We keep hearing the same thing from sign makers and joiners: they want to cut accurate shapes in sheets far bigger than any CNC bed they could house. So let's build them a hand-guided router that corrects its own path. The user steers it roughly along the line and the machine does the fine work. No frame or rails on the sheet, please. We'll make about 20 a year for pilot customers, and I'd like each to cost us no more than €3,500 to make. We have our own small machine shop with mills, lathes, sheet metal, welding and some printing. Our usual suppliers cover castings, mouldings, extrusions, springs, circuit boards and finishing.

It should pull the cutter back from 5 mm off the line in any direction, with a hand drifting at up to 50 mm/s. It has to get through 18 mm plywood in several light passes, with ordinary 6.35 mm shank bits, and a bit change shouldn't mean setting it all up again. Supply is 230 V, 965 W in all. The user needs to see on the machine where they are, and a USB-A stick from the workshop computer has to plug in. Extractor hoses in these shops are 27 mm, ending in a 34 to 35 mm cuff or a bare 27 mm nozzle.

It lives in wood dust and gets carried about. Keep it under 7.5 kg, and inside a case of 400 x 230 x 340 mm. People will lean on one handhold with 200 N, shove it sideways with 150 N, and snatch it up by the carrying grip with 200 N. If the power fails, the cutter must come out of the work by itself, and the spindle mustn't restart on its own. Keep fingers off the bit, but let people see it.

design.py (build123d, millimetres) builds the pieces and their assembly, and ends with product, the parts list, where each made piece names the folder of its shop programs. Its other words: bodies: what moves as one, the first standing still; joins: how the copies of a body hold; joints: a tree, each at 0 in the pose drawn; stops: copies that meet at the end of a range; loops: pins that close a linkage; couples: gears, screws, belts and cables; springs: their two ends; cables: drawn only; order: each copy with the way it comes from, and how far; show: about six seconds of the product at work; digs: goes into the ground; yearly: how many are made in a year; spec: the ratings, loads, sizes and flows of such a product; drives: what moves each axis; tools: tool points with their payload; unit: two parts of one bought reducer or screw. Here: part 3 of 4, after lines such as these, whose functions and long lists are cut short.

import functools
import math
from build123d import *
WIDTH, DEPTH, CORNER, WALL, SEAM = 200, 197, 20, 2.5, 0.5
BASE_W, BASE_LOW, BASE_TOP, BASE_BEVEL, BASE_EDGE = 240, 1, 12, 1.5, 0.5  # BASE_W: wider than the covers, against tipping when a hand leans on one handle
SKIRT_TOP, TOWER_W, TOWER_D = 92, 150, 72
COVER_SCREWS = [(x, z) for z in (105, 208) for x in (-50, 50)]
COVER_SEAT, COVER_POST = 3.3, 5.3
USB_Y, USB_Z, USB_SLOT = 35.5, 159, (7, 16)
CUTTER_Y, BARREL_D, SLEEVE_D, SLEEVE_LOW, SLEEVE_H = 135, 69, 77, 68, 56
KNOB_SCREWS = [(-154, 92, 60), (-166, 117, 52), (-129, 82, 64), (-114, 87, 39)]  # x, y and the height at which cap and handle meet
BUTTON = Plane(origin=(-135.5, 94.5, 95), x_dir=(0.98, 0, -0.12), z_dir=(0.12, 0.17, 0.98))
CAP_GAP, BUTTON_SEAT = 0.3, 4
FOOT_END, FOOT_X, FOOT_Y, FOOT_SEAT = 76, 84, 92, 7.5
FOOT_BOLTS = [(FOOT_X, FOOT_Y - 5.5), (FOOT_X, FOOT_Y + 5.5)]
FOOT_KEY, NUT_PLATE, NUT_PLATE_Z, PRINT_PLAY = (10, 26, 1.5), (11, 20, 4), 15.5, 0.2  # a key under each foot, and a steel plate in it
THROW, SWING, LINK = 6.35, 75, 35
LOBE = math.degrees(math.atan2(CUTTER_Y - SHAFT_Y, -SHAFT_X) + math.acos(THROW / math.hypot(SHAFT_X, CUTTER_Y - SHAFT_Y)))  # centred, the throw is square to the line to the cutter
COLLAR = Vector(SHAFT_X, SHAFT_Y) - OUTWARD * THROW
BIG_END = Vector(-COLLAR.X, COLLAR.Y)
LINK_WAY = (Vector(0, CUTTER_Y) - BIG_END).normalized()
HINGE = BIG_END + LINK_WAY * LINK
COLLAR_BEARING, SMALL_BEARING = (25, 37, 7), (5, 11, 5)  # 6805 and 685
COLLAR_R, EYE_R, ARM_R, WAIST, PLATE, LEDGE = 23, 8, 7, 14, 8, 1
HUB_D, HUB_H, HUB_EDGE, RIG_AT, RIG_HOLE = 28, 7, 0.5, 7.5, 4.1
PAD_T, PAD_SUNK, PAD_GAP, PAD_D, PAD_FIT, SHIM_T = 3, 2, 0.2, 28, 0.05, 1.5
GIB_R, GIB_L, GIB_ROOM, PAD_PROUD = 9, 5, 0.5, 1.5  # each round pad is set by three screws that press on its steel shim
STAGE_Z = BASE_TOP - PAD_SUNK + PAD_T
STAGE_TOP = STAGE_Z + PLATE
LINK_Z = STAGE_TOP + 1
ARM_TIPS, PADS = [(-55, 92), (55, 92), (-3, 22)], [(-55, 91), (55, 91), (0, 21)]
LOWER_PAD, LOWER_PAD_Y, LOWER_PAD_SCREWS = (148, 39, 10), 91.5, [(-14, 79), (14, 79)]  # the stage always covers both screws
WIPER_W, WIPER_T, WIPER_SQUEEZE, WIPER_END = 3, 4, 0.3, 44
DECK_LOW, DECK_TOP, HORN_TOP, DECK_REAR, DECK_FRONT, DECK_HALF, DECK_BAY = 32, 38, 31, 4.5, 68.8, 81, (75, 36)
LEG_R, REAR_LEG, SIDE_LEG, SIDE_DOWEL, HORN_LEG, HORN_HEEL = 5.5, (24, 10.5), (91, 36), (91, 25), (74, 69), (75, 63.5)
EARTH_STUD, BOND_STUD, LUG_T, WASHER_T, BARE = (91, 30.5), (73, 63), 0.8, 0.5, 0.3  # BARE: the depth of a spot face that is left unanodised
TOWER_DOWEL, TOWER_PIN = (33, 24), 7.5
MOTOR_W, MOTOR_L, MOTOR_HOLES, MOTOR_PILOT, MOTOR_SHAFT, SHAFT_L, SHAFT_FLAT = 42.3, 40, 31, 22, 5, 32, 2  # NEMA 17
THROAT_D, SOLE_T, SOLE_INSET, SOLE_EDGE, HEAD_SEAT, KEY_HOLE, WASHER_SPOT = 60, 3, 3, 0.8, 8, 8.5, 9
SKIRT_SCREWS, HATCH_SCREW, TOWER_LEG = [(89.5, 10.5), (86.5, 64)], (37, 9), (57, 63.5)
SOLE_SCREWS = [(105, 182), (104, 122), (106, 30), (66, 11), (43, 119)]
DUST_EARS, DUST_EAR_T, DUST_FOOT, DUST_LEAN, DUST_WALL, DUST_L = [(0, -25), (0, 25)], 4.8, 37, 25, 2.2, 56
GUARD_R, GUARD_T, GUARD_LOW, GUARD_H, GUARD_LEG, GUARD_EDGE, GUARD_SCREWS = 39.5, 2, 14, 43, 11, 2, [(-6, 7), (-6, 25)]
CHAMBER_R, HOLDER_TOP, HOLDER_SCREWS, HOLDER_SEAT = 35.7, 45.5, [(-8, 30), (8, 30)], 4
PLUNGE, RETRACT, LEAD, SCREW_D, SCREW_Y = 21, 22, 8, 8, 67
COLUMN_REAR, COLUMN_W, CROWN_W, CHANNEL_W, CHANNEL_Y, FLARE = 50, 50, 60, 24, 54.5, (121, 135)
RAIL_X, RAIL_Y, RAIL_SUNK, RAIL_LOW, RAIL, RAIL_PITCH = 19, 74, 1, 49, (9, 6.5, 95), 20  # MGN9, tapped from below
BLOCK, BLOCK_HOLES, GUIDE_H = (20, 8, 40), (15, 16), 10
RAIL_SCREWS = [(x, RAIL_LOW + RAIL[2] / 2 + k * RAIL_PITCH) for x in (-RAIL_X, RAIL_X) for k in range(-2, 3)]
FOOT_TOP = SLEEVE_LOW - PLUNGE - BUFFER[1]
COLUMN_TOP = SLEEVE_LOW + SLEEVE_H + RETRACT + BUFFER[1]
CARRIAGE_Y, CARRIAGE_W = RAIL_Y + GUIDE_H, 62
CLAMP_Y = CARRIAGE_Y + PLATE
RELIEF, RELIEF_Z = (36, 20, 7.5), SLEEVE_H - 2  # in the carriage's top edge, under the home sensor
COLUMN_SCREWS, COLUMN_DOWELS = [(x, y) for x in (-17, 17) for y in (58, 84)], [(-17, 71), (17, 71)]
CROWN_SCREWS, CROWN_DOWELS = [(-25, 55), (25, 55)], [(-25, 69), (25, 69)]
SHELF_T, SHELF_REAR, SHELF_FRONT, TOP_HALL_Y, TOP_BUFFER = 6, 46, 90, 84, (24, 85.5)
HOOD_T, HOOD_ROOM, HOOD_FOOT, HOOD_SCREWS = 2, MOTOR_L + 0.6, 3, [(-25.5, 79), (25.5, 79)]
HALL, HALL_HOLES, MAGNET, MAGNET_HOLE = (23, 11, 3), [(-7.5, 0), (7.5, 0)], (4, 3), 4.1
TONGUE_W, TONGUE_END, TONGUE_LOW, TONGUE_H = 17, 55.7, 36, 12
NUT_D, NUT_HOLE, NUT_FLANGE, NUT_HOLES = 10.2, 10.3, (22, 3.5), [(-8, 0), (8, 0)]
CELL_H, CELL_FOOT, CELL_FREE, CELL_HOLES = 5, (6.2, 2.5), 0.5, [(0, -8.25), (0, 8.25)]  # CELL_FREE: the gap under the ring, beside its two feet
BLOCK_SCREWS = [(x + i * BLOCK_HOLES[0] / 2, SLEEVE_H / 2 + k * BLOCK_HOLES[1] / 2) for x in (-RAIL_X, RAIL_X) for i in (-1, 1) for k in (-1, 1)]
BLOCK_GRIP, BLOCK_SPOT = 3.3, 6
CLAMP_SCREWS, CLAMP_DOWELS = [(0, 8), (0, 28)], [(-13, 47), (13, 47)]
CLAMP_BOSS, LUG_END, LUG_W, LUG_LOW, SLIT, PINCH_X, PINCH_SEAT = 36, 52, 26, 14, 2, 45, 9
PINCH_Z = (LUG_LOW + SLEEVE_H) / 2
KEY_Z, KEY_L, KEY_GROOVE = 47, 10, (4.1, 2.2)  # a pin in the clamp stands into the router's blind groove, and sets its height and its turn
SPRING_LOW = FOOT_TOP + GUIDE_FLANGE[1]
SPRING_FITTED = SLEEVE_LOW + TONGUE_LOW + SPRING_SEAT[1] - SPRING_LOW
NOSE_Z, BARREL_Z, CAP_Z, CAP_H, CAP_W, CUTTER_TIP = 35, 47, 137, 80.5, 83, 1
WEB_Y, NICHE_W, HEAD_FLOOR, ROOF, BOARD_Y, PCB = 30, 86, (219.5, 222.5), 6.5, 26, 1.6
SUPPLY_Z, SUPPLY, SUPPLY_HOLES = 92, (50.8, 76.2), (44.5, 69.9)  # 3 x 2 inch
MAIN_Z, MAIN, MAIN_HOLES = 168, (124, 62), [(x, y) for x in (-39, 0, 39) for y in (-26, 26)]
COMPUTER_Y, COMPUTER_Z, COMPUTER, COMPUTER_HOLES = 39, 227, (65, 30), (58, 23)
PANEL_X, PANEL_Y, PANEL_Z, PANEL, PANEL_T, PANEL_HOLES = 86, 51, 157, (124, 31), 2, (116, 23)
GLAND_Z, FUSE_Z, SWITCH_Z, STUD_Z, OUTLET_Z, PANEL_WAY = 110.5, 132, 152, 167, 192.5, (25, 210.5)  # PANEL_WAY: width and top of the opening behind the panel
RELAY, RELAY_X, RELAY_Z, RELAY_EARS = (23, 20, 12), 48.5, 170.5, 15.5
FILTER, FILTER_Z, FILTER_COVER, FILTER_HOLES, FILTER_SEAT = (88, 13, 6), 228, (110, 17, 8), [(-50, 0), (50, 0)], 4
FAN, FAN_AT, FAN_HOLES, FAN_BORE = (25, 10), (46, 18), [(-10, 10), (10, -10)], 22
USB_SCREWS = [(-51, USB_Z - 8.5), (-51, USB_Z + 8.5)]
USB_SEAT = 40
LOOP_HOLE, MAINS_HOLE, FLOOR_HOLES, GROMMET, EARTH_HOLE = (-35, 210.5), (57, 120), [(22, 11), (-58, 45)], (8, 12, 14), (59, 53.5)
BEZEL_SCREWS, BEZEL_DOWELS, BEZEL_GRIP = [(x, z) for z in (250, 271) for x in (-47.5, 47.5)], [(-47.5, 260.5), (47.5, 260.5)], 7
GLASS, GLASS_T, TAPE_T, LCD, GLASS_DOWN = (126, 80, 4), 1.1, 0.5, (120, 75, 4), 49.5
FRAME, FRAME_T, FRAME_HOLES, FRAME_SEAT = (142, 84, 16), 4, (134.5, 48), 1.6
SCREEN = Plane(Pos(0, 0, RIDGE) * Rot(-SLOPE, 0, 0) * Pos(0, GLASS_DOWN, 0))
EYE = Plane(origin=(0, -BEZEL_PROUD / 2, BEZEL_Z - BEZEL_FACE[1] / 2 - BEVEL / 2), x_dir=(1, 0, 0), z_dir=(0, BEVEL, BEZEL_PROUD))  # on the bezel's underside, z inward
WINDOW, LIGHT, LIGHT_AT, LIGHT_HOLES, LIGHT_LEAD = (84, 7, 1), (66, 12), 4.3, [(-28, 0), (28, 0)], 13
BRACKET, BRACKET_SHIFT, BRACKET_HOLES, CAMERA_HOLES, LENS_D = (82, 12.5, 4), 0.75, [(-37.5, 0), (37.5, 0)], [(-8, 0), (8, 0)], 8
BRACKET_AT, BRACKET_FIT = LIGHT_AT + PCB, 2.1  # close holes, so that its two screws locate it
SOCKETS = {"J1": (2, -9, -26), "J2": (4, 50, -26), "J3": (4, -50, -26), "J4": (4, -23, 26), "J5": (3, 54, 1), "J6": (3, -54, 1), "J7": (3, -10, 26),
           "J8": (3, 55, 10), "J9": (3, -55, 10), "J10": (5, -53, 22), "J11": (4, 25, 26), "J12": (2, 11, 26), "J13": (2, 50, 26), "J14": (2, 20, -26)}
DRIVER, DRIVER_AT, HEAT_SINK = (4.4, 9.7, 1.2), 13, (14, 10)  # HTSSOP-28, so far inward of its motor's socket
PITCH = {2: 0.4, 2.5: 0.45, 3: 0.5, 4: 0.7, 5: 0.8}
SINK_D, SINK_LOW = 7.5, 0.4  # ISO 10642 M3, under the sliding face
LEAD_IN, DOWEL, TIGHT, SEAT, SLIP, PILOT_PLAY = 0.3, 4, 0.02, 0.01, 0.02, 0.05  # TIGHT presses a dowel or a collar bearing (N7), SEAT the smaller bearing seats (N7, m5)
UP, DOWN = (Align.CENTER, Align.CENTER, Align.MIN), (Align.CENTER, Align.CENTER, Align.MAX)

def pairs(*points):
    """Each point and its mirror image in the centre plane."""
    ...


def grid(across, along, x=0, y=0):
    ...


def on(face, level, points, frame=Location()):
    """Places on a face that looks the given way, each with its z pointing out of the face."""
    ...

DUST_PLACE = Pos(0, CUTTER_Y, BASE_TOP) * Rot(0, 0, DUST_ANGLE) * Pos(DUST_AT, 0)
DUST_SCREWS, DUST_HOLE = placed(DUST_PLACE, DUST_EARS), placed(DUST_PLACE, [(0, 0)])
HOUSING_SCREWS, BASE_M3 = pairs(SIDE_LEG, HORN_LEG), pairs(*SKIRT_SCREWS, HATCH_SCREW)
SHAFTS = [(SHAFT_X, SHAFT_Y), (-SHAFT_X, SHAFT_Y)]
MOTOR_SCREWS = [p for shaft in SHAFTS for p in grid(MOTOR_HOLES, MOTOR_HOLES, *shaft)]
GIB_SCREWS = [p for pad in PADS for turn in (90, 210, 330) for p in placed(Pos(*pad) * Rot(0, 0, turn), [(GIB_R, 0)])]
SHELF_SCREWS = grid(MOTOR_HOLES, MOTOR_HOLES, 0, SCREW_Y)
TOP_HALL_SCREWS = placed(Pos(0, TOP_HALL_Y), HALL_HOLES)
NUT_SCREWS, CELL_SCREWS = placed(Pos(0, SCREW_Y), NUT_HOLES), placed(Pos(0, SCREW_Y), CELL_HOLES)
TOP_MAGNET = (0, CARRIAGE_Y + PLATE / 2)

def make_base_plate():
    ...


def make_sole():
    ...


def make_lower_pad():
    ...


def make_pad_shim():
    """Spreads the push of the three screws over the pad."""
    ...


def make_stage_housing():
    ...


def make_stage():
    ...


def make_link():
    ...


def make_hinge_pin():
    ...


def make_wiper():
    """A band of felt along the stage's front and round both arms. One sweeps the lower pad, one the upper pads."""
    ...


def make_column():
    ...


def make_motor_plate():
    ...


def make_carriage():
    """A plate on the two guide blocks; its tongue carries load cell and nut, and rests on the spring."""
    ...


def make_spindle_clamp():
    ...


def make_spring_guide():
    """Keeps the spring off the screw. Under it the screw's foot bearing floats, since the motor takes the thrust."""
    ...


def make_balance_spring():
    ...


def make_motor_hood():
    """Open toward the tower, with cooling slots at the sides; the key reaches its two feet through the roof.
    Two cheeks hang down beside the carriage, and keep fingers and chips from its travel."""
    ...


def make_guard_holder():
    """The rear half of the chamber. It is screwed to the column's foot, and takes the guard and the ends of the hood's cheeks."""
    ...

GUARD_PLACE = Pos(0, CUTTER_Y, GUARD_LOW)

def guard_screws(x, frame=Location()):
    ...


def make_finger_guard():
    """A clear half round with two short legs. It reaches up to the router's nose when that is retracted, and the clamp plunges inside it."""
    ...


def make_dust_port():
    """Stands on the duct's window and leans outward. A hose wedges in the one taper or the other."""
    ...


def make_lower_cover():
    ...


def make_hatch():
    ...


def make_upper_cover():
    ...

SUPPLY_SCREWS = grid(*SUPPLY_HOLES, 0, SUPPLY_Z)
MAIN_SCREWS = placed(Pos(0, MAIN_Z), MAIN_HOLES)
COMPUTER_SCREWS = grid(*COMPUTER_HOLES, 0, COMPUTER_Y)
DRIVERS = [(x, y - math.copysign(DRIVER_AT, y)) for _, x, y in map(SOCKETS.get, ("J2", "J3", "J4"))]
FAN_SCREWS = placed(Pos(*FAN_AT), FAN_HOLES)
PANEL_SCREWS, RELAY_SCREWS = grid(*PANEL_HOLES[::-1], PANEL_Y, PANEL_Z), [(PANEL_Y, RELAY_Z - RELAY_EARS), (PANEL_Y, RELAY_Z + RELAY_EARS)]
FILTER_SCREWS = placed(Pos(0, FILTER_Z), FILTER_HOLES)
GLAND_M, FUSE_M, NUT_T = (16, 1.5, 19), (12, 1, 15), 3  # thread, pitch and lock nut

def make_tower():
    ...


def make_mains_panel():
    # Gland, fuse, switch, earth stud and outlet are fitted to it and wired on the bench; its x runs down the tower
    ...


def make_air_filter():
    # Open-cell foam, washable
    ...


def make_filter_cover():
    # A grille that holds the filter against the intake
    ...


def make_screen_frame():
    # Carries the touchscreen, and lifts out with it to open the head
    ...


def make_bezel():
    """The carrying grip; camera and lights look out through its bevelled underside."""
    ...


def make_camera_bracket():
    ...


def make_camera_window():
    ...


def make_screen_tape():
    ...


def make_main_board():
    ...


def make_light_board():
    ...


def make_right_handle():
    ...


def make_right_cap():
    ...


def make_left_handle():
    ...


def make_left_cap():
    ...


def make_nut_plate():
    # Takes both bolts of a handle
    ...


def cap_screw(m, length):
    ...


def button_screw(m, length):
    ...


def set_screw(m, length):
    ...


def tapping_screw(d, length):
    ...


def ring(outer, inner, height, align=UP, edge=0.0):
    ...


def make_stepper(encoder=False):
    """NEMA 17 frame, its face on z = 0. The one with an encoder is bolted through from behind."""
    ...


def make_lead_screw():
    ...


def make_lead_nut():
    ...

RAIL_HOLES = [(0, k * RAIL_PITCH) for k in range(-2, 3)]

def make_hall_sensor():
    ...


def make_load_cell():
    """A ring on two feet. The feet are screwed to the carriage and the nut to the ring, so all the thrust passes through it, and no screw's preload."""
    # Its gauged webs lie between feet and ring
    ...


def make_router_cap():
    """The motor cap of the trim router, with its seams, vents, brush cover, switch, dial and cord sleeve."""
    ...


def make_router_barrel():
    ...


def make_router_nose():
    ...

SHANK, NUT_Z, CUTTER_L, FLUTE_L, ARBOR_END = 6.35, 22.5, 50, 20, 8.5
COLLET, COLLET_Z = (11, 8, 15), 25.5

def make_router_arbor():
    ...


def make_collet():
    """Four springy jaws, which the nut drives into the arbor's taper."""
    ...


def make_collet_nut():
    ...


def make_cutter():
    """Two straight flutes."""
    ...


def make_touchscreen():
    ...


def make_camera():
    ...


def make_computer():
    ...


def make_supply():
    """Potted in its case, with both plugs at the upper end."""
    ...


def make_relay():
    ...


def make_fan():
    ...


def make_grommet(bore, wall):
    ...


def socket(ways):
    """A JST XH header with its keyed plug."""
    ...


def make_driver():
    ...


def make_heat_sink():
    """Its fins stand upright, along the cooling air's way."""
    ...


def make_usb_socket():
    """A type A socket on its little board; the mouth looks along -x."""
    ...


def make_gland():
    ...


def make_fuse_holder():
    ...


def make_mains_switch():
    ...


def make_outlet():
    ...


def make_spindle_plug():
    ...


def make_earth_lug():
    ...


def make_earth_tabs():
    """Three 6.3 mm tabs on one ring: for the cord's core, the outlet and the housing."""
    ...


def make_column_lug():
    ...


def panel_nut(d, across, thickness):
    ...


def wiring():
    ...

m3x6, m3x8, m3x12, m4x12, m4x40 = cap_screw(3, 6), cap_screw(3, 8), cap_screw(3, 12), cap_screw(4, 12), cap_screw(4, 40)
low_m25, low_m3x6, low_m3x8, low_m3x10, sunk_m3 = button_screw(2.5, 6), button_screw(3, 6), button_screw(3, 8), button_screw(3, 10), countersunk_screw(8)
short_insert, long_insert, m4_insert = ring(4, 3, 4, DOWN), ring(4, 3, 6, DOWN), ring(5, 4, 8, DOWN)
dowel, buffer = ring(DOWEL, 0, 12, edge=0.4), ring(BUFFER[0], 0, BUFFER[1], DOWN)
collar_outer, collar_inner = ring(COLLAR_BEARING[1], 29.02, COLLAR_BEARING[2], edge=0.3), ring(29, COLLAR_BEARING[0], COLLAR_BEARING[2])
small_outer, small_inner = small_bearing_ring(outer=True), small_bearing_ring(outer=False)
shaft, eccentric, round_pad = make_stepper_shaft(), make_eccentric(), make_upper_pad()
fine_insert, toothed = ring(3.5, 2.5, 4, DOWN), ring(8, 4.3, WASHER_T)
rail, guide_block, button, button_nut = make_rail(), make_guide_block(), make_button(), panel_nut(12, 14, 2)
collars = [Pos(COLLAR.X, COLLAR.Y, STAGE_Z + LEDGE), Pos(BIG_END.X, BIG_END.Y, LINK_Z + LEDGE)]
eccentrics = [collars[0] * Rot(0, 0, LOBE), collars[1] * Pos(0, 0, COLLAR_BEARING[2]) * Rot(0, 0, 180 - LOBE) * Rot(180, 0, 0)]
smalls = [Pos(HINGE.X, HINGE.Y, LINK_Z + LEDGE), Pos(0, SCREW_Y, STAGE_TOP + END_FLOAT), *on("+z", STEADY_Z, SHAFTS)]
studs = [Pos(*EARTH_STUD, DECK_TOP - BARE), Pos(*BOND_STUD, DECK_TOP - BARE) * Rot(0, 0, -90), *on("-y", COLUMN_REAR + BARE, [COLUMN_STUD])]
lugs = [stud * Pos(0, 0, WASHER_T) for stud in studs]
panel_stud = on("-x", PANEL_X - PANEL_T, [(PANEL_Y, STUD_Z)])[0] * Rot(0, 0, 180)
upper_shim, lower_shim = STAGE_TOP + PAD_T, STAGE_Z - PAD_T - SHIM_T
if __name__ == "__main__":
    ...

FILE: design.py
    rails = on("+y", RAIL_Y, [(x, RAIL_LOW + RAIL[2] / 2) for x in (-RAIL_X, RAIL_X)])
    blocks = on("+y", RAIL_Y, [(x, SLEEVE_LOW + SLEEVE_H / 2) for x in (-RAIL_X, RAIL_X)])
    slide, shelf_top, spindle = Pos(0, 0, SLEEVE_LOW), COLUMN_TOP + SHELF_T, Pos(0, CUTTER_Y, 0)
    tongue_top, eye = SLEEVE_LOW + TONGUE_LOW + TONGUE_H, EYE.location
    buttons = [BUTTON.location, Plane(origin=(-BUTTON.origin.X, BUTTON.origin.Y, BUTTON.origin.Z), z_dir=(-BUTTON.z_dir.X, BUTTON.z_dir.Y, BUTTON.z_dir.Z)).location]
    knob_screws = [Pos(side * x, y, z - 3) * Rot(180, 0, 0) for side in (1, -1) for x, y, z in KNOB_SCREWS]
    board = on("-y", BOARD_Y, [(0, MAIN_Z)])[0]
    sockets = lambda ways: [board * Pos(x, y, PCB) * socket(ways) for n, x, y in SOCKETS.values() if n == ways]
    drivers = [board * Pos(x, y, PCB) for x, y in DRIVERS]
    panel = lambda z, out=0: on("+x", PANEL_X + out, [(PANEL_Y, z)])[0]
    intake = on("+y", TOWER_D, [(0, FILTER_Z)])[0]
    every = lambda places, piece: [place * piece for place in places]

    assembly = Compound(children=[
        Location() * make_base_plate(),  # Base plate-1
        Location() * make_sole(),  # Sole-1
        *every(on("-z", SINK_LOW, pairs(*SOLE_SCREWS)), sunk_m3),  # Sole screw
        Pos(0, 0, BASE_TOP - PAD_SUNK) * make_lower_pad(),  # Lower pad-1
        *every(on("+z", STAGE_Z - SINK_LOW, LOWER_PAD_SCREWS), sunk_m3),  # Pad screw
        Pos(*PADS[2], STAGE_Z - PAD_T) * round_pad,  # Rear pad-1
        Pos(0, TOP_HALL_Y, COLUMN_TOP) * Rot(0, 180, 0) * make_hall_sensor(),  # Home sensor-1
        *every(on("-z", COLUMN_TOP - HALL[2], TOP_HALL_SCREWS), low_m25),  # Sensor screw
        *every(on("+z", BASE_TOP - 6, pairs(SIDE_DOWEL)) + on("+z", STAGE_TOP - 6, COLUMN_DOWELS) + on("+y", CLAMP_Y - 6.5, CLAMP_DOWELS, slide) + on("-z", shelf_top, CROWN_DOWELS) + on("+z", DECK_LOW, pairs(TOWER_DOWEL)) + on("+y", -BEZEL_GRIP, BEZEL_DOWELS), dowel),  # Dowel
        Location() * make_stage_housing(),  # Stage housing-1
        *every(on("-z", HEAD_SEAT - WASHER_T, HOUSING_SCREWS), m4x12),  # Housing screw
        *every(on("+z", STAGE_TOP, PADS), round_pad),  # Upper pad
        *every(on("+z", upper_shim, PADS) + on("+z", lower_shim, PADS[2:]), make_pad_shim()),  # Pad shim
        *every(on("+z", upper_shim + SHIM_T + GIB_L, GIB_SCREWS) + on("-z", lower_shim - GIB_L, GIB_SCREWS[6:]), set_screw(4, GIB_L)),  # Gib screw
        *every(on("+z", DECK_TOP, SHAFTS), make_stepper(encoder=True)),  # Stage motor
        *[Pos(*at, DECK_TOP) * Rot(0, 0, turn) * shaft for at, turn in zip(SHAFTS, (LOBE, 180 - LOBE))],  # Stage motor shaft
        *every(on("+z", DECK_TOP + MOTOR_L, MOTOR_SCREWS), cap_screw(3, 45)),  # Stage motor screw
        *every(on("-z", COLUMN_TOP + 2, SHELF_SCREWS), low_m3x8),  # Motor screw
        *every(lugs[:2], make_earth_lug()),  # Earth lug
        lugs[2] * make_column_lug(),  # Column lug-1
        *every(studs + on("-z", HEAD_SEAT, HOUSING_SCREWS) + [panel_stud], toothed),  # Toothed washer
        *every([lug * Pos(0, 0, LUG_T) for lug in lugs] + [panel(STUD_Z)], cap_screw(4, 8)),  # Earth screw
        *every(eccentrics, eccentric),  # Eccentric
        *[place * on("-x", -THROW - SHAFT_FLAT - 5, [(0, COLLAR_BEARING[2] + HUB_H / 2)])[0] * set_screw(4, 5) for place in eccentrics],  # Set screw
        slide * Pos(*TOP_MAGNET, RELIEF_Z - MAGNET[1]) * ring(MAGNET[0], 0, MAGNET[1], edge=0.15),  # Magnet-1
        *every(collars, collar_outer),  # Collar bearing outer ring
        *every(collars, collar_inner),  # Collar bearing inner ring
        *every(smalls, small_outer),  # Small bearing outer ring
        *every(smalls, small_inner),  # Small bearing inner ring
        Pos(0, 0, STAGE_Z) * make_stage(),  # Stage-1
        *every([Pos(0, 0, STAGE_Z - WIPER_SQUEEZE), Pos(0, 0, STAGE_TOP + WIPER_SQUEEZE - WIPER_T)], make_wiper()),  # Wiper
        Pos(BIG_END.X, BIG_END.Y, LINK_Z) * Rot(0, 0, math.degrees(math.atan2(LINK_WAY.Y, LINK_WAY.X))) * make_link(),  # Link-1
        Pos(HINGE.X, HINGE.Y, STAGE_TOP) * make_hinge_pin(),  # Hinge pin-1
        smalls[0] * Pos(0, 0, SMALL_BEARING[2]) * ring(7, 3.2, WASHER_T),  # Hinge washer-1
        smalls[0] * Pos(0, 0, SMALL_BEARING[2] + WASHER_T) * low_m3x6,  # Hinge screw-1
        Location() * make_column(),  # Column-1
        *every(on("-z", STAGE_Z + 4.5, COLUMN_SCREWS) + on("+z", shelf_top, CROWN_SCREWS), m4x12),  # Column screw
        *every(rails, rail),  # Rail
        *every(blocks, guide_block),  # Guide block
        *every(on("-y", COLUMN_REAR + 4, RAIL_SCREWS), cap_screw(4, 25)),  # Rail screw
        Pos(0, SCREW_Y, FOOT_TOP) * make_spring_guide(),  # Spring guide-1
        Pos(0, SCREW_Y, SPRING_LOW) * make_balance_spring(),  # Balance spring-1
        *every(on("-z", FOOT_TOP, [(0, CARRIAGE_Y + 3.5)]) + on("+z", COLUMN_TOP, [TOP_BUFFER]), buffer),  # Buffer
        Pos(0, 0, COLUMN_TOP) * make_motor_plate(),  # Motor plate-1
        Pos(0, SCREW_Y, shelf_top) * Rot(0, 0, -90) * make_stepper(),  # Plunge motor-1
        Pos(0, SCREW_Y, shelf_top) * make_lead_screw(),  # Lead screw-1
        Pos(0, 0, shelf_top) * make_motor_hood(),  # Motor hood-1
        *every(on("+z", shelf_top + HOOD_FOOT, HOOD_SCREWS), low_m3x8),  # Hood screw
        slide * make_carriage(),  # Carriage-1

        *every(on("+y", CARRIAGE_Y + BLOCK_GRIP, BLOCK_SCREWS, slide), m3x6),  # Block screw
        Pos(0, SCREW_Y, tongue_top) * make_load_cell(),  # Load cell-1
        *every(on("+z", tongue_top + CELL_FOOT[1], CELL_SCREWS), low_m3x8),  # Cell screw
        Pos(0, SCREW_Y, tongue_top + CELL_H) * make_lead_nut(),  # Lead nut-1
        *every(on("+z", tongue_top + CELL_H + NUT_FLANGE[1], NUT_SCREWS), m3x8),  # Nut screw
        spindle * slide * make_spindle_clamp(),  # Spindle clamp-1
        *every(on("-y", CARRIAGE_Y, CLAMP_SCREWS, slide), cap_screw(5, 16)),  # Clamp screw
        on("+y", CLAMP_Y, [(0, KEY_Z)], slide)[0] * ring(DOWEL, 0, KEY_L, edge=0.4),  # Key pin-1
        on("+y", PINCH_SEAT, [(PINCH_X, PINCH_Z)], spindle * slide)[0] * cap_screw(5, 20),  # Pinch bolt-1
        Pos(0, CUTTER_Y, CAP_Z) * make_router_cap(),  # Router cap-1
        Pos(0, CUTTER_Y, BARREL_Z) * make_router_barrel(),  # Router barrel-1
        Pos(0, CUTTER_Y, NOSE_Z) * make_router_nose(),  # Router nose-1
        Pos(0, CUTTER_Y, NOSE_Z) * make_router_arbor(),  # Router arbor-1
        Pos(0, CUTTER_Y, COLLET_Z) * make_collet(),  # Collet-1
        Pos(0, CUTTER_Y, NUT_Z) * make_collet_nut(),  # Collet nut-1
        Pos(0, CUTTER_Y, CUTTER_TIP) * make_cutter(),  # Cutter-1
        Location() * make_guard_holder(),  # Guard holder-1
        *every(on("+y", CLAMP_Y + HOLDER_SEAT, HOLDER_SCREWS), low_m3x10),  # Holder screw
        GUARD_PLACE * make_finger_guard(),  # Finger guard-1
        *every(guard_screws(GUARD_R + GUARD_T, GUARD_PLACE), low_m3x6),  # Guard screw
        DUST_PLACE * make_dust_port(),  # Dust port-1
        *every(on("+z", BASE_TOP + DUST_EAR_T, DUST_SCREWS), low_m3x10),  # Dust port screw
        Location() * make_right_handle(),  # Right handle-1
        Location() * make_right_cap(),  # Right cap-1
        Location() * make_left_handle(),  # Left handle-1
        Location() * make_left_cap(),  # Left cap-1
        *every(knob_screws, tapping_screw(2.9, 9.5)),  # Knob screw
        *every(buttons, button),  # Button
        *[place * Pos(0, 0, -BUTTON_SEAT - 2) * button_nut for place in buttons],  # Button nut
        *every(on("-z", DECK_TOP, pairs(REAR_LEG, TOWER_LEG)), m4_insert),  # Insert M4
        *every(on("+z", NUT_PLATE_Z, pairs((FOOT_X, FOOT_Y))), make_nut_plate()),  # Nut plate
        *every(on("-z", FOOT_SEAT, pairs(*FOOT_BOLTS)), m4x12),  # Handle bolt
        Location() * make_lower_cover(),  # Lower cover-1
        Location() * make_hatch(),  # Hatch-1
        *every(on("-z", BASE_TOP, BASE_M3) + on("-y", COVER_POST, COVER_SCREWS) + on("+y", 0, BEZEL_SCREWS) + on("+x", PANEL_X - PANEL_T, PANEL_SCREWS), long_insert),  # Long insert M3
        *every(on("-z", HEAD_SEAT, BASE_M3), m3x12),  # Lower cover screw
        Location() * make_tower(),  # Tower-1
        *every(on("-z", HEAD_SEAT, pairs(REAR_LEG)), m4x40),  # Tower bolt
        *every(on("-z", DECK_LOW + 2.5, pairs(TOWER_LEG)), button_screw(4, 12)),  # Tower screw
        Location() * make_upper_cover(),  # Upper cover-1
        *every(on("-y", COVER_SEAT, COVER_SCREWS), m3x8),  # Cover screw
        *every(on("-y", BOARD_Y, SUPPLY_SCREWS + MAIN_SCREWS) + on("-y", USB_SEAT, USB_SCREWS) + on("+x", RELAY_X, RELAY_SCREWS) + on("+y", TOWER_D, FILTER_SCREWS) + guard_screws(GUARD_R, GUARD_PLACE), short_insert),  # Short insert M3
        *every(on("-y", BOARD_Y - PCB, SUPPLY_SCREWS + MAIN_SCREWS) + on("-y", USB_SEAT - PCB, USB_SCREWS), low_m3x6),  # Board screw
        on("-y", BOARD_Y, [(0, SUPPLY_Z)])[0] * make_supply(),  # Supply-1
        board * make_main_board(),  # Main board-1
        *sockets(2),  # Two-way socket
        *sockets(3),  # Three-way socket
        *sockets(4),  # Four-way socket
        *sockets(5),  # Five-way socket
        *every(drivers, make_driver()),  # Motor driver
        *every([place * Pos(0, 0, DRIVER[2]) for place in drivers], make_heat_sink()),  # Heat sink
        on("-y", USB_SEAT, [(USB_SCREWS[0][0], USB_Z)])[0] * make_usb_socket(),  # USB socket-1
        Pos(0, COMPUTER_Y, COMPUTER_Z) * make_computer(),  # Processor module-1
        *every(on("+z", COMPUTER_Z, COMPUTER_SCREWS) + on("+z", HEAD_FLOOR[1], FAN_SCREWS) + on("+z", -FRAME_T, grid(*FRAME_HOLES), SCREEN.location), fine_insert),  # Head insert
        *every(on("+z", COMPUTER_Z + PCB, COMPUTER_SCREWS), low_m25),  # Processor screw
        Pos(*FAN_AT, HEAD_FLOOR[1]) * make_fan(),  # Fan-1
        *every(on("+z", HEAD_FLOOR[1] + FAN[1], FAN_SCREWS), cap_screw(2.5, 14)),  # Fan screw
        intake * make_air_filter(),  # Air filter-1
        intake * make_filter_cover(),  # Filter cover-1
        *every(on("+y", TOWER_D + FILTER_SEAT, FILTER_SCREWS), low_m3x8),  # Filter screw
        *every(on("-y", WEB_Y, [LOOP_HOLE, MAINS_HOLE]), make_grommet(GROMMET[0], WALL)),  # Loop grommet
        *every(on("+z", HEAD_FLOOR[1], FLOOR_HOLES), make_grommet(GROMMET[0] - 1, HEAD_FLOOR[1] - HEAD_FLOOR[0])),  # Floor grommet
        on("+x", RELAY_X, [(PANEL_Y, RELAY_Z)])[0] * make_relay(),  # Spindle relay-1
        *every(on("+x", RELAY_X + 2, RELAY_SCREWS), low_m3x6),  # Relay screw
        panel(PANEL_Z, -PANEL_T) * make_mains_panel(),  # Mains panel-1
        *every(on("+x", PANEL_X, PANEL_SCREWS), low_m3x8),  # Panel screw
        panel(GLAND_Z) * make_gland(),  # Cord gland-1
        panel(FUSE_Z) * make_fuse_holder(),  # Fuse holder-1
        panel(GLAND_Z, -PANEL_T - NUT_T) * panel_nut(GLAND_M[0], GLAND_M[2], NUT_T),  # Gland nut-1
        panel(FUSE_Z, -PANEL_T - NUT_T) * panel_nut(FUSE_M[0], FUSE_M[2], NUT_T),  # Holder nut-1
        panel(SWITCH_Z) * make_mains_switch(),  # Mains switch-1
        panel_stud * Pos(0, 0, WASHER_T) * make_earth_tabs(),  # Earth tabs-1
        panel_stud * Pos(0, 0, WASHER_T + LUG_T) * panel_nut(4, 7, 3.2),  # Earth nut-1
        panel(OUTLET_Z) * make_outlet(),  # Spindle outlet-1
        panel(OUTLET_Z, 3) * make_spindle_plug(),  # Spindle plug-1
        Location() * make_bezel(),  # Bezel-1
        *every(on("+y", WALL, BEZEL_SCREWS), low_m3x8),  # Bezel screw
        eye * Pos(0, 0, BRACKET_AT) * make_camera_bracket(),  # Camera bracket-1
        *every(on("-z", BRACKET_AT + BRACKET[2], BRACKET_HOLES, eye), ring(3, 2, 4, DOWN)),  # Bracket insert
        *every(on("-z", BRACKET_AT, BRACKET_HOLES, eye), cap_screw(2, 8)),  # Bracket screw
        eye * Pos(0, 0, BRACKET_AT + BRACKET[2]) * make_camera(),  # Camera-1
        on("-z", BRACKET_AT, [(0, 0)], eye)[0] * make_light_board(),  # Light board-1
        *every(on("+z", BRACKET_AT + BRACKET[2] + 1, CAMERA_HOLES, eye) + on("-z", LIGHT_AT, LIGHT_HOLES, eye), cap_screw(2, 4)),  # Camera screw
        eye * make_camera_window(),  # Camera window-1
        SCREEN.location * Pos(0, 0, -GLASS_T - TAPE_T) * make_screen_tape(),  # Screen tape-1
        SCREEN.location * make_touchscreen(),  # Touchscreen-1
        SCREEN.location * make_screen_frame(),  # Screen frame-1
        *every(on("+z", -FRAME_SEAT, grid(*FRAME_HOLES), SCREEN.location), low_m25),  # Frame screw
    ])


def some(name, first, last=None):
    """The copies of a piece from one number to another, or the first so many."""
    return [f"{name}-{k}" for k in (range(first, last + 1) if last else range(1, first + 1))]


def put(copies, way=None, travel=30):
    return {"put": [copies] if isinstance(copies, str) else copies, **({"from": list(way), "travel": travel} if way else {})}


def made(folder, material, finish, **more):
    return {"folder": folder, "material": material, "finish": finish, **more}


def bought(name, finish, material, grams, threads=()):
    return {"bought": name, "finish": finish, "material": material, "grams": grams, **({"threads": list(threads)} if threads else {})}


def fastener(name):
    return {"bought": name, "finish": "blackened steel"}


def thread(d, points, z0, z1, pitch=None, male=False):
    return [{"male": male, "d": d, "pitch": pitch or PITCH[d], "from": [x, y, z0], "to": [x, y, z1]} for x, y in points]


def hinge(name, parent, child, at, z, **more):
    return {"name": name, "type": "hinge", "on": parent, "moves": child, "at": [at[0], at[1], z], "axis": [0, 0, 1], **more}


def bearing(size, n):
    return [f"{size} bearing outer ring-{n}", f"{size} bearing inner ring-{n}"]


def handle_steps(hand, n):
    """The button's lead comes up the stem, and is plugged in as the cap goes on."""
    out = -1 if n == 1 else 1
    axis = [-out * BUTTON.z_dir.X, BUTTON.z_dir.Y, BUTTON.z_dir.Z]
    return [{"group": f"{hand} handle", "steps": [put(f"{hand} handle-1"), put(f"Nut plate-{n}", (-out, 0, 0))]},
            {"put": [f"@{hand} handle"], "path": [[0, 0, 3], [40 * out, 0, 0]]}, put([f"Handle bolt-{n}", f"Handle bolt-{n + 2}"], BELOW),
            {"group": f"{hand} cap", "steps": [put(f"{hand} cap-1"), put(f"Button-{n}", axis), put(f"Button nut-{n}", [-v for v in axis], 70)]},
            put(f"@{hand} cap", ABOVE, 80), put(some("Knob screw", 4 * n - 3, 4 * n), BELOW, 60)]


ABOVE, BELOW, FRONT, REAR, LEFT, RIGHT = (0, 0, 1), (0, 0, -1), (0, 1, 0), (0, -1, 0), (1, 0, 0), (-1, 0, 0)
INWARD, LOOKING, FACING = tuple(EYE.z_dir), tuple(-EYE.z_dir), tuple(SCREEN.z_dir)
ALUMINIUM, BLACK, WHITE, ANODISED = "aluminium 6061-T6", "#161618 paint", "#ecece8 paint", "black anodised"
HARD_COATED = "dark grey anodised"
STEPPER = "NEMA 17 stepper motor, 1.8 degrees, 0.44 N m, 1.7 A, 24 V, shaft 32 long, with absolute magnetic encoder (14 bit, 3.3 V, PWM)"
ACTUATOR = "NEMA 17 stepper motor, 0.44 N m, 1.7 A, 24 V, with Tr8x8 lead screw, its end turned to 5, and preloaded acetal nut"
GUIDE = "MGN9H linear ball guide, rail 95, tapped from below"
ROUTER = "double-insulated trim router motor unit 230 V 900 W, 16000 to 27000 rpm, barrel 69 with key groove, with switch and speed dial"
MOTOR_THREADS = thread(3, grid(MOTOR_HOLES, MOTOR_HOLES), 0, 5)
ALL_SOCKETS = some("Two-way socket", 4) + some("Three-way socket", 5) + some("Four-way socket", 4) + some("Five-way socket", 1)

product = {
    "name": "Handheld position-correcting router",
    "yearly": 20,
    "pieces": {
        "Base plate": made("base_plate", ALUMINIUM, ANODISED),
        "Sole": made("sole", "HDPE", "black plastic"),
        "Lower pad": made("lower_pad", "acetal (POM)", "black plastic"),
        "Upper pad": made("upper_pad", "acetal (POM)", "white plastic"),
        "Rear pad": made("upper_pad", "acetal (POM)", "white plastic"),
        "Pad shim": made("pad_shim", "stainless steel 304", "stainless steel"),
        "Stage housing": made("stage_housing", ALUMINIUM, ANODISED),
        "Stage": made("stage", ALUMINIUM, HARD_COATED),
        "Link": made("link", ALUMINIUM, HARD_COATED),
        "Eccentric": made("eccentric", "stainless steel 303", "stainless steel"),
        "Hinge pin": made("hinge_pin", "stainless steel 303", "stainless steel"),
        "Wiper": made("wiper", "felt", "dark grey felt"),
        "Column": made("column", ALUMINIUM, ANODISED),
        "Motor plate": made("motor_plate", ALUMINIUM, ANODISED),
        "Carriage": made("carriage", ALUMINIUM, ANODISED),
        "Spindle clamp": made("spindle_clamp", ALUMINIUM, ANODISED),
        "Spring guide": made("spring_guide", "acetal (POM)", "white plastic"),
        "Balance spring": made("balance_spring", "spring steel", "steel"),
        "Motor hood": made("motor_hood", "PA12", BLACK),
        "Guard holder": made("guard_holder", "PA12", BLACK),
        "Finger guard": made("finger_guard", "PC", "clear"),
        "Dust port": made("dust_port", "PA12", BLACK),
        "Lower cover": made("lower_cover", "PA12", WHITE),
        "Hatch": made("hatch", "PA12", WHITE),
        "Upper cover": made("upper_cover", "PA12", WHITE),
        "Tower": made("tower", "PA12", BLACK),
        "Mains panel": made("mains_panel", "aluminium 5052-H32", ANODISED),
        "Air filter": made("air_filter", "foam", "black foam"),
        "Filter cover": made("filter_cover", "PA12", BLACK),
        "Bezel": made("bezel", "PA12", BLACK),
        "Right handle": made("right_handle", "PA12", BLACK),
        "Right cap": made("right_cap", "PA12", BLACK),
        "Left handle": made("left_handle", "PA12", BLACK),
        "Left cap": made("left_cap", "PA12", BLACK),
        "Nut plate": made("nut_plate", "stainless steel 304", "stainless steel"),
        "Camera bracket": made("camera_bracket", ALUMINIUM, ANODISED),
        "Camera window": made("camera_window", "acrylic", "clear"),
        "Screen frame": made("screen_frame", "PA12", BLACK),
        "Screen tape": made("screen_tape", "foam", "black foam"),
        "Main board": made("main_board", "FR4", "green plastic"),
        "Light board": made("light_board", "FR4", "black plastic"),
        "Stage motor": bought(STEPPER, "dark grey paint", "steel", 355),
        "Stage motor shaft": bought(STEPPER, "steel", "steel", 10),
        "Plunge motor": bought(ACTUATOR, "dark grey paint", "steel", 341, MOTOR_THREADS),
        "Lead screw": bought(ACTUATOR, "stainless steel", "stainless steel", 54),
        "Lead nut": bought(ACTUATOR, "black plastic", "acetal (POM)", 4),
        "Rail": bought(GUIDE, "steel", "steel", 36, thread(4, RAIL_HOLES, 0, RAIL[1])),
        "Guide block": bought(GUIDE, "steel", "steel", 26, thread(3, grid(*BLOCK_HOLES), GUIDE_H, GUIDE_H - 3.5)),
        "Collar bearing outer ring": {"bought": "BEARING 6805"},
        "Collar bearing inner ring": {"bought": "BEARING 6805"},
        "Small bearing outer ring": {"bought": "BEARING 685"},
        "Small bearing inner ring": {"bought": "BEARING 685"},
        "Router cap": bought(ROUTER, "#1d1c1a plastic", "PA6-GF30", 330),
        "Router barrel": bought(ROUTER, "aluminium", "aluminium A380", 1045),
        "Router nose": bought(ROUTER, "#1d1c1a plastic", "PA6-GF30", 30),
        "Router arbor": bought(ROUTER, "steel", "steel", 55, thread(15, [(0, 0)], -ARBOR_END, 0, 1, True)),
        "Collet": bought("spring collet 6.35 for the trim router", "steel", "spring steel", 4),
        "Collet nut": bought("collet nut M15x1, 19 across flats", "blackened steel", "steel", 16, thread(15, [(0, 0)], 12, 3, 1)),
        "Cutter": bought("carbide-tipped router bit 6.35 x 50, two straight flutes 20 long", "steel", "steel", 10),
        "Home sensor": bought("Hall switch 5 V, 3 mT, flat pack 23 x 11 x 3 with lead", "black plastic", "PBT-GF30", 3),
        "Load cell": bought("through-hole load cell 22 x 5, bore 10.3, push and pull 200 N, two feet and two M3 threads, with shielded lead", "stainless steel", "stainless steel", 10,
                            thread(3, NUT_HOLES, CELL_H, CELL_FREE)),
        "Touchscreen": bought("5 inch touchscreen with cover glass, 5 V 1.5 W", "#07080c plastic", "glass", 95),
        "Camera": bought("camera module with wide lens, 3.3 V", "black plastic", "FR4", 3),
        "Processor module": bought("processor module 65 x 30 with camera, display and USB ports, 5 V 4 W", "green plastic", "FR4", 16),
        "Supply": bought("potted isolated power supply 3 x 2 inch, 230 V to 24 V 65 W, fused, class II, in a V0 case, with shrouded plugs", "black plastic", "PBT-GF30 V0", 130),
        "Spindle relay": bought("sealed flange relay, coil 24 V 0.4 W, one make contact 250 V 16 A for motor loads, with tabs", "black plastic", "PBT-GF30 V0", 15),
        "Fan": bought("fan 25 x 25 x 10, 24 V 1 W, 1 litre a second", "black plastic", "PBT-GF30", 7),
        "Loop grommet": bought("split rubber grommet, bore 8, for a hole of 12 in a wall of 2.5", "black rubber", "rubber", 0.6),
        "Floor grommet": bought("split rubber grommet, bore 7, for a hole of 12 in a wall of 3", "black rubber", "rubber", 0.7),
        "USB socket": bought("USB type A socket on a breakout board", "#2a2a2c plastic", "steel", 5),
        "Two-way socket": bought("JST XH header with keyed plug, 2 ways, 3 A", "white plastic", "PA6", 0.5),
        "Three-way socket": bought("JST XH header with keyed plug, 3 ways, 3 A", "white plastic", "PA6", 0.7),
        "Four-way socket": bought("JST XH header with keyed plug, 4 ways, 3 A", "white plastic", "PA6", 0.9),
        "Five-way socket": bought("JST XH header with keyed plug, 5 ways, 3 A", "white plastic", "PA6", 1.1),
        "Motor driver": bought("TMC2226-SA stepper driver chip, HTSSOP-28, 29 V, 2 A rms", "black plastic", "epoxy", 0.1),
        "Heat sink": bought("finned heat sink 14 x 14 x 10, with insulating thermal tape", "black anodised", "aluminium 6063", 2.5),
        "Button": bought("sealed push button 12 mm, 24 V 0.1 A, with plug", "#d9b382 plastic", "PA6", 5, thread(12, [(0, 0)], 0, -9, 0.75, True)),
        "Button nut": bought("panel nut M12x0.75, 14 across flats", "brass", "brass", 1, thread(12, [(0, 0)], 0, 2, 0.75)),
        "Cord gland": {"bought": "GLAND M16", "finish": "black plastic"},
        "Fuse holder": bought("panel fuse holder 5 x 20, 250 V, with 6.3 A slow fuse", "black plastic", "PBT-GF30 V0", 6, thread(FUSE_M[0], [(0, 0)], 0, -8, FUSE_M[1], True)),
        "Gland nut": bought("lock nut M16x1.5, 19 across flats", "black plastic", "PA6", 0.5, thread(GLAND_M[0], [(0, 0)], 0, NUT_T, GLAND_M[1])),
        "Holder nut": bought("panel nut M12x1, 15 across flats", "black plastic", "PA6", 0.3, thread(FUSE_M[0], [(0, 0)], 0, NUT_T, FUSE_M[1])),
        "Mains switch": bought("two-pole rocker switch 250 V 10 A, snap-in", "#b3261e plastic", "PA6 V0", 6),
        "Spindle outlet": bought("IEC 60320 F panel outlet 250 V 10 A, snap-in", "black plastic", "PA6 V0", 14),
        "Spindle plug": bought("IEC 60320 E angled plug 250 V 10 A", "black plastic", "PVC", 25),
        "Earth lug": bought("ring terminal M4, angled", "brass", "brass", 1),
        "Column lug": bought("ring terminal M4, straight", "brass", "brass", 1),
        "Earth tabs": bought("earthing terminal M4 with three 6.3 mm tabs", "brass", "brass", 2),
        "Earth screw": {"bought": "ISO4762 M4x8", "finish": "zinc steel"},
        "Earth nut": {"bought": "ISO4032 M4", "finish": "zinc steel"},
        "Hinge washer": {"bought": "ISO7089 M3"},
        "Toothed washer": bought("toothed lock washer DIN 6798 A M4", "zinc steel", "steel", 0.1),
        "Buffer": {"bought": "FOOT 8x5"},
        "Magnet": {"bought": "MAGNET 4x3"},
        "Dowel": {"bought": "ISO2338 4x12"},
        "Key pin": {"bought": "ISO2338 4x10"},
        "Insert M4": {"bought": "INSERT M4x8"},
        "Long insert M3": {"bought": "INSERT M3x6"},
        "Short insert M3": {"bought": "INSERT M3x4"},
        "Head insert": {"bought": "INSERT M2.5x4"},
        "Bracket insert": {"bought": "INSERT M2x4"},
        **{name: fastener(size) for size, names in {
            "ISO10642 M3x8": ["Sole screw", "Pad screw"],
            "ISO7380 M2.5x6": ["Sensor screw", "Processor screw", "Frame screw"],
            "ISO7380 M3x6": ["Hinge screw", "Board screw", "Guard screw", "Relay screw"],
            "ISO7380 M3x8": ["Motor screw", "Hood screw", "Panel screw", "Filter screw", "Bezel screw", "Cell screw"],
            "ISO7380 M3x10": ["Dust port screw", "Holder screw"],
            "ISO7380 M4x12": ["Tower screw"],
            "ISO4762 M2x4": ["Camera screw"],
            "ISO4762 M2x8": ["Bracket screw"],
            "ISO4762 M2.5x14": ["Fan screw"],
            "ISO4762 M3x6": ["Block screw"],
            "ISO4762 M3x8": ["Cover screw", "Nut screw"],
            "ISO4762 M3x12": ["Lower cover screw"],
            "ISO4762 M3x45": ["Stage motor screw"],
            "ISO4762 M4x12": ["Housing screw", "Column screw", "Handle bolt"],
            "ISO4762 M4x25": ["Rail screw"],
            "ISO4762 M4x40": ["Tower bolt"],
            "ISO4762 M5x16": ["Clamp screw"],
            "ISO4762 M5x20": ["Pinch bolt"],
            "ISO4026 M4x5": ["Set screw", "Gib screw"],
            "TAPPING 2.9x9.5": ["Knob screw"]}.items() for name in names},
    },
    "bodies": {
        "frame": ["Base plate-1"],
        "stage eccentric": ["Stage motor shaft-1", "Eccentric-1", "Set screw-1", "Collar bearing inner ring-1", "Small bearing inner ring-3"],
        "link eccentric": ["Stage motor shaft-2", "Eccentric-2", "Set screw-2", "Collar bearing inner ring-2", "Small bearing inner ring-4"],
        "link": ["Link-1", "Collar bearing outer ring-2", "Small bearing outer ring-1"],
        "stage": ["Stage-1", *some("Wiper", 2), "Collar bearing outer ring-1", "Hinge pin-1", "Hinge washer-1", "Hinge screw-1", "Small bearing inner ring-1", "Small bearing outer ring-2", "Column-1",
                  *some("Dowel", 3, 4), *some("Dowel", 7, 8), *some("Column screw", 6), *some("Rail", 2), *some("Rail screw", 10), "Spring guide-1", "Balance spring-1", *some("Buffer", 2),
                  "Motor plate-1", "Plunge motor-1", *some("Motor screw", 4), "Motor hood-1", *some("Hood screw", 2), "Home sensor-1", *some("Sensor screw", 2),
                  "Column lug-1", "Toothed washer-3", "Earth screw-3", "Guard holder-1", *some("Holder screw", 2), *some("Short insert M3", 17, 20), "Finger guard-1", *some("Guard screw", 4)],
        "screw": ["Lead screw-1", "Small bearing inner ring-2"],
        "carriage": ["Carriage-1", *some("Guide block", 2), *some("Block screw", 8), "Load cell-1", *some("Cell screw", 2), "Lead nut-1", *some("Nut screw", 2), "Magnet-1", "Dowel-5", "Dowel-6",
                     "Spindle clamp-1", "Key pin-1", *some("Clamp screw", 2), "Pinch bolt-1", "Router cap-1", "Router barrel-1", "Router nose-1"],
        "arbor": ["Router arbor-1", "Collet-1", "Collet nut-1", "Cutter-1"],
    },
    # Screws in metal go in with medium thread locker, but those that carry earth go in dry; the glue of buffers, heat sinks and screen is their adhesive face
    "joins": [
        *([a, b, "press"] for a, b in [
            ("Collar bearing outer ring-1", "Stage-1"), ("Collar bearing outer ring-2", "Link-1"), ("Collar bearing inner ring-1", "Eccentric-1"),
            ("Collar bearing inner ring-2", "Eccentric-2"), ("Small bearing outer ring-1", "Link-1"), ("Small bearing inner ring-2", "Lead screw-1"), ("Hinge pin-1", "Stage-1"),
            ("Small bearing outer ring-3", "Base plate-1"), ("Small bearing outer ring-4", "Base plate-1"), ("Key pin-1", "Spindle clamp-1"), ("Spindle plug-1", "Spindle outlet-1"),
            *zip(some("Dowel", 12), [piece for piece in ("Base plate-1", "Stage-1", "Carriage-1", "Motor plate-1", "Stage housing-1", "Bezel-1") for _ in range(2)]),
            *zip(some("Long insert M3", 18), 4 * ["Lower cover-1"] + 2 * ["Hatch-1"] + 4 * ["Tower-1"] + 4 * ["Bezel-1"] + 4 * ["Tower-1"]),
            *((insert, "Tower-1") for insert in some("Insert M4", 4) + some("Short insert M3", 16) + some("Head insert", 10)),
            *((insert, "Guard holder-1") for insert in some("Short insert M3", 17, 20)), *((insert, "Bezel-1") for insert in some("Bracket insert", 2))]),
        *([a, b, "glue"] for a, b in [
            ("Magnet-1", "Carriage-1"), ("Wiper-1", "Stage-1"), ("Wiper-2", "Stage-1"), ("Buffer-1", "Column-1"), ("Buffer-2", "Motor plate-1"),
            ("Camera window-1", "Bezel-1"), ("Screen tape-1", "Screen frame-1"), ("Touchscreen-1", "Screen tape-1"), *zip(some("Heat sink", 3), some("Motor driver", 3))]),
        *([part, "Main board-1", "solder"] for part in ALL_SOCKETS + some("Motor driver", 3)),
        *([grommet, "Tower-1", "snap"] for grommet in some("Loop grommet", 2) + some("Floor grommet", 2)),
        ["Router barrel-1", "Spindle clamp-1", "clamp"], ["Cutter-1", "Collet-1", "clamp"], ["Mains switch-1", "Mains panel-1", "snap"], ["Spindle outlet-1", "Mains panel-1", "snap"],
    ],
    # The eccentrics' range is the controller's: it gives the cutter a circle of 12 mm, 95% of their stroke.
    "joints": [
        hinge("stage eccentric", "frame", "stage eccentric", SHAFTS[0], DECK_TOP, range=[-SWING, SWING]),
        hinge("link eccentric", "frame", "link eccentric", SHAFTS[1], DECK_TOP, range=[-SWING, SWING]),
        hinge("stage collar", "stage eccentric", "stage", tuple(COLLAR), STAGE_Z + PLATE / 2),
        hinge("link collar", "link eccentric", "link", tuple(BIG_END), LINK_Z + PLATE / 2),
        {"name": "plunge", "type": "slide", "on": "stage", "moves": "carriage", "at": [0, RAIL_Y + 5, SLEEVE_LOW + SLEEVE_H / 2], "axis": [0, 0, 1], "range": [-PLUNGE, RETRACT]},
        hinge("lead screw", "stage", "screw", (0, SCREW_Y), COLUMN_TOP),
        hinge("spindle", "carriage", "arbor", (0, CUTTER_Y), BARREL_Z),
    ],
    "loops": [{"between": ["link", "stage"], "at": [HINGE.X, HINGE.Y, LINK_Z + LEDGE + SMALL_BEARING[2] / 2], "axis": [0, 0, 1]}],
    "couples": [{"follows": "lead screw", "drive": "plunge", "ratio": -360 / LEAD, "between": ["Lead screw-1", "Lead nut-1"], "unit": True}],
    "stops": [{"joint": "plunge", "at": -PLUNGE, "between": ["Carriage-1", "Buffer-1"]}, {"joint": "plunge", "at": RETRACT, "between": ["Carriage-1", "Buffer-2"]}],
    "springs": [{"copy": "Balance spring-1", "from": ["stage", [0, SCREW_Y, SPRING_LOW]], "to": ["carriage", [0, SCREW_Y, SPRING_LOW + SPRING_FITTED]]}],
    # Each stepper holds 0.44 N m and gives 0.33 at 300 rpm. Through the 8 mm lead, at 50% efficiency, that is 170 N, and 110 N at 600 rpm.
    "drives": [
        {"joint": "stage eccentric", "by": ["Stage motor-1", "Stage motor shaft-1"], "rated": 0.33, "peak": 0.44, "speed": 1800},
        {"joint": "link eccentric", "by": ["Stage motor-2", "Stage motor shaft-2"], "rated": 0.33, "peak": 0.44, "speed": 1800},
        {"joint": "plunge", "by": ["Plunge motor-1", "Lead screw-1"], "rated": 110, "peak": 170, "speed": 80},
        {"joint": "spindle", "by": ["Router barrel-1", "Router arbor-1"], "rated": 0.2, "peak": 0.32, "speed": 27000 * 6},
    ],
    "tools": [{"on": "Cutter-1", "at": [0, CUTTER_Y, CUTTER_TIP], "payload_kg": 1.5}],
    "digs": ["Cutter-1"],
    # Mains, 230 V 5 A: cord, gland, 6.3 A fuse, two-pole switch (the stop: it cuts drives and spindle), then the supply, and through the relay the spindle outlet.
    # Earth: cord to the panel's stud, on to outlet and housing, by a second stud to the column, and by toothed washers to the base. At each stud the toothed washer lies on bare metal, under the lug.
    # Spindle, 900 W, double-insulated: its own switch and speed control, by its cord from the outlet. The relay is its no-volt release: it closes only when the cutter is retracted
    # and a button is pressed, and it drops on loss of power, on a fault, and when both buttons are pressed.
    # 24 V, 2.7 A: supply to J1. It feeds three TMC2226 drivers (1.7 A rms each, under heat sinks), the lights J12, the fan J13 and the relay's coil J14; a clamp diode takes back-driven voltage.
    # Stage motor J2, link motor J3, plunge motor J4, each 1.7 A by two twisted pairs. No brakes: the spring (37 N retracted, 82 N plunged) lifts the 18 N of the carriage
    # and turns the screw back against its drag and the motor's detent torque, but with the bit just clear only about 1 N is left over, too little to rely on.
    # 5 V, 1.6 A, from the board's converter: processor module J11 (which serves camera, screen and USB socket), and the plunge's home sensor J7.
    # 3.3 V, 0.2 A, from the board's regulator: microcontroller, the encoders J5 and J6, load cell J10, and the buttons J8 (retract) and J9 (plunge).
    # The encoders give each eccentric's angle from power-up, so nothing is homed; a lag of one full step retracts the cutter. The load cell senses the touch-off, and stops the plunge at 50 N over the spring's force.
    "cables": wiring(),
    # Each lead is laid as its pieces go in, and all are plugged before mains panel and upper cover close the tower.
    "order": [
        put("Base plate-1"), put(bearing("Small", 3), ABOVE), put(bearing("Small", 4), ABOVE), put(["Lower pad-1", "Pad shim-4", *some("Dowel", 2)], ABOVE),
        put(["Rear pad-1", *some("Pad screw", 2)], ABOVE), put(some("Gib screw", 10, 12), BELOW),
        {"group": "link", "steps": [put("Link-1"), put(bearing("Collar", 2), ABOVE), put(bearing("Small", 1), ABOVE), put("Eccentric-2", BELOW)]},
        {"group": "clamp", "steps": [put("Spindle clamp-1"), put("Key pin-1", REAR)]},
        {"group": "slide", "steps": [
            put("Carriage-1"), put("Magnet-1", ABOVE), put(some("Dowel", 5, 6), FRONT), put(["Rail-1", "Guide block-1"], REAR, 50), put(["Rail-2", "Guide block-2"], REAR, 50),
            put(some("Block screw", 8), FRONT), put("@clamp", FRONT), put(some("Clamp screw", 2), REAR, 50),
            put("Load cell-1", ABOVE, 50), put(some("Cell screw", 2), ABOVE, 50), put("Lead nut-1", ABOVE, 50), put(some("Nut screw", 2), ABOVE, 50)]},
        {"group": "plunge drive", "steps": [
            put("Motor plate-1"), put(some("Dowel", 7, 8), BELOW), put(["Plunge motor-1", "Lead screw-1"], ABOVE, 150), put(some("Motor screw", 4), BELOW), put(["Home sensor-1", "Buffer-2"], BELOW),
            put(some("Sensor screw", 2), BELOW)]},
        {"group": "guard holder", "steps": [put("Guard holder-1"), put(some("Short insert M3", 17, 18), RIGHT), put(some("Short insert M3", 19, 20), LEFT)]},
        # The slide is held down on its spring until the motor plate is screwed on.
        {"group": "plunge unit", "steps": [
            put("Column-1"), put(["Spring guide-1", "Buffer-1"], ABOVE, 140), put("Balance spring-1", ABOVE, 120), put("@slide", ABOVE, 120), put(some("Rail screw", 10), REAR, 40),
            put("@plunge drive", ABOVE, 150), put(bearing("Small", 2), BELOW), put(some("Column screw", 5, 6), ABOVE, 60), put("@guard holder", FRONT), put(some("Holder screw", 2), FRONT),
            put("Motor hood-1", ABOVE, 170), put(some("Hood screw", 2), ABOVE, 60), put("Toothed washer-3", REAR), put("Column lug-1", REAR), put("Earth screw-3", REAR)]},

        {"group": "stage", "steps": [
            put("Stage-1"), put(bearing("Collar", 1), ABOVE), put(["Eccentric-1", "Hinge pin-1", *some("Dowel", 3, 4)], ABOVE), put("Wiper-1", BELOW), put("Wiper-2", ABOVE),
            put("@link", ABOVE), put("Hinge washer-1", ABOVE), put("Hinge screw-1", ABOVE), put("@plunge unit", ABOVE, 40), put(some("Column screw", 4), BELOW)]},
        # Two 4 mm rigging pins, pushed up through base and eccentrics, hold the stage at its zero until the set screws are tight and the encoders are zeroed.
        put("@stage", ABOVE),
        # Grease keeps shims and pads in their pockets. The housing goes on its dowels alone; then each motor goes in by itself, through eccentric and base bearing.
        {"group": "housing", "steps": [
            put("Stage housing-1"), put(some("Dowel", 9, 10), ABOVE), put(some("Pad shim", 3), BELOW), put(some("Upper pad", 3), BELOW),
            put(some("Toothed washer", 2), ABOVE, 50), put(some("Earth lug", 2), ABOVE, 50), put(some("Earth screw", 2), ABOVE, 50)]},
        put("@housing", ABOVE, 210), put(some("Toothed washer", 4, 7), BELOW), put(some("Housing screw", 4), BELOW),
        put(["Stage motor-1", "Stage motor shaft-1"], ABOVE, 40), put(["Stage motor-2", "Stage motor shaft-2"], ABOVE, 40), put(some("Stage motor screw", 8), ABOVE, 60),
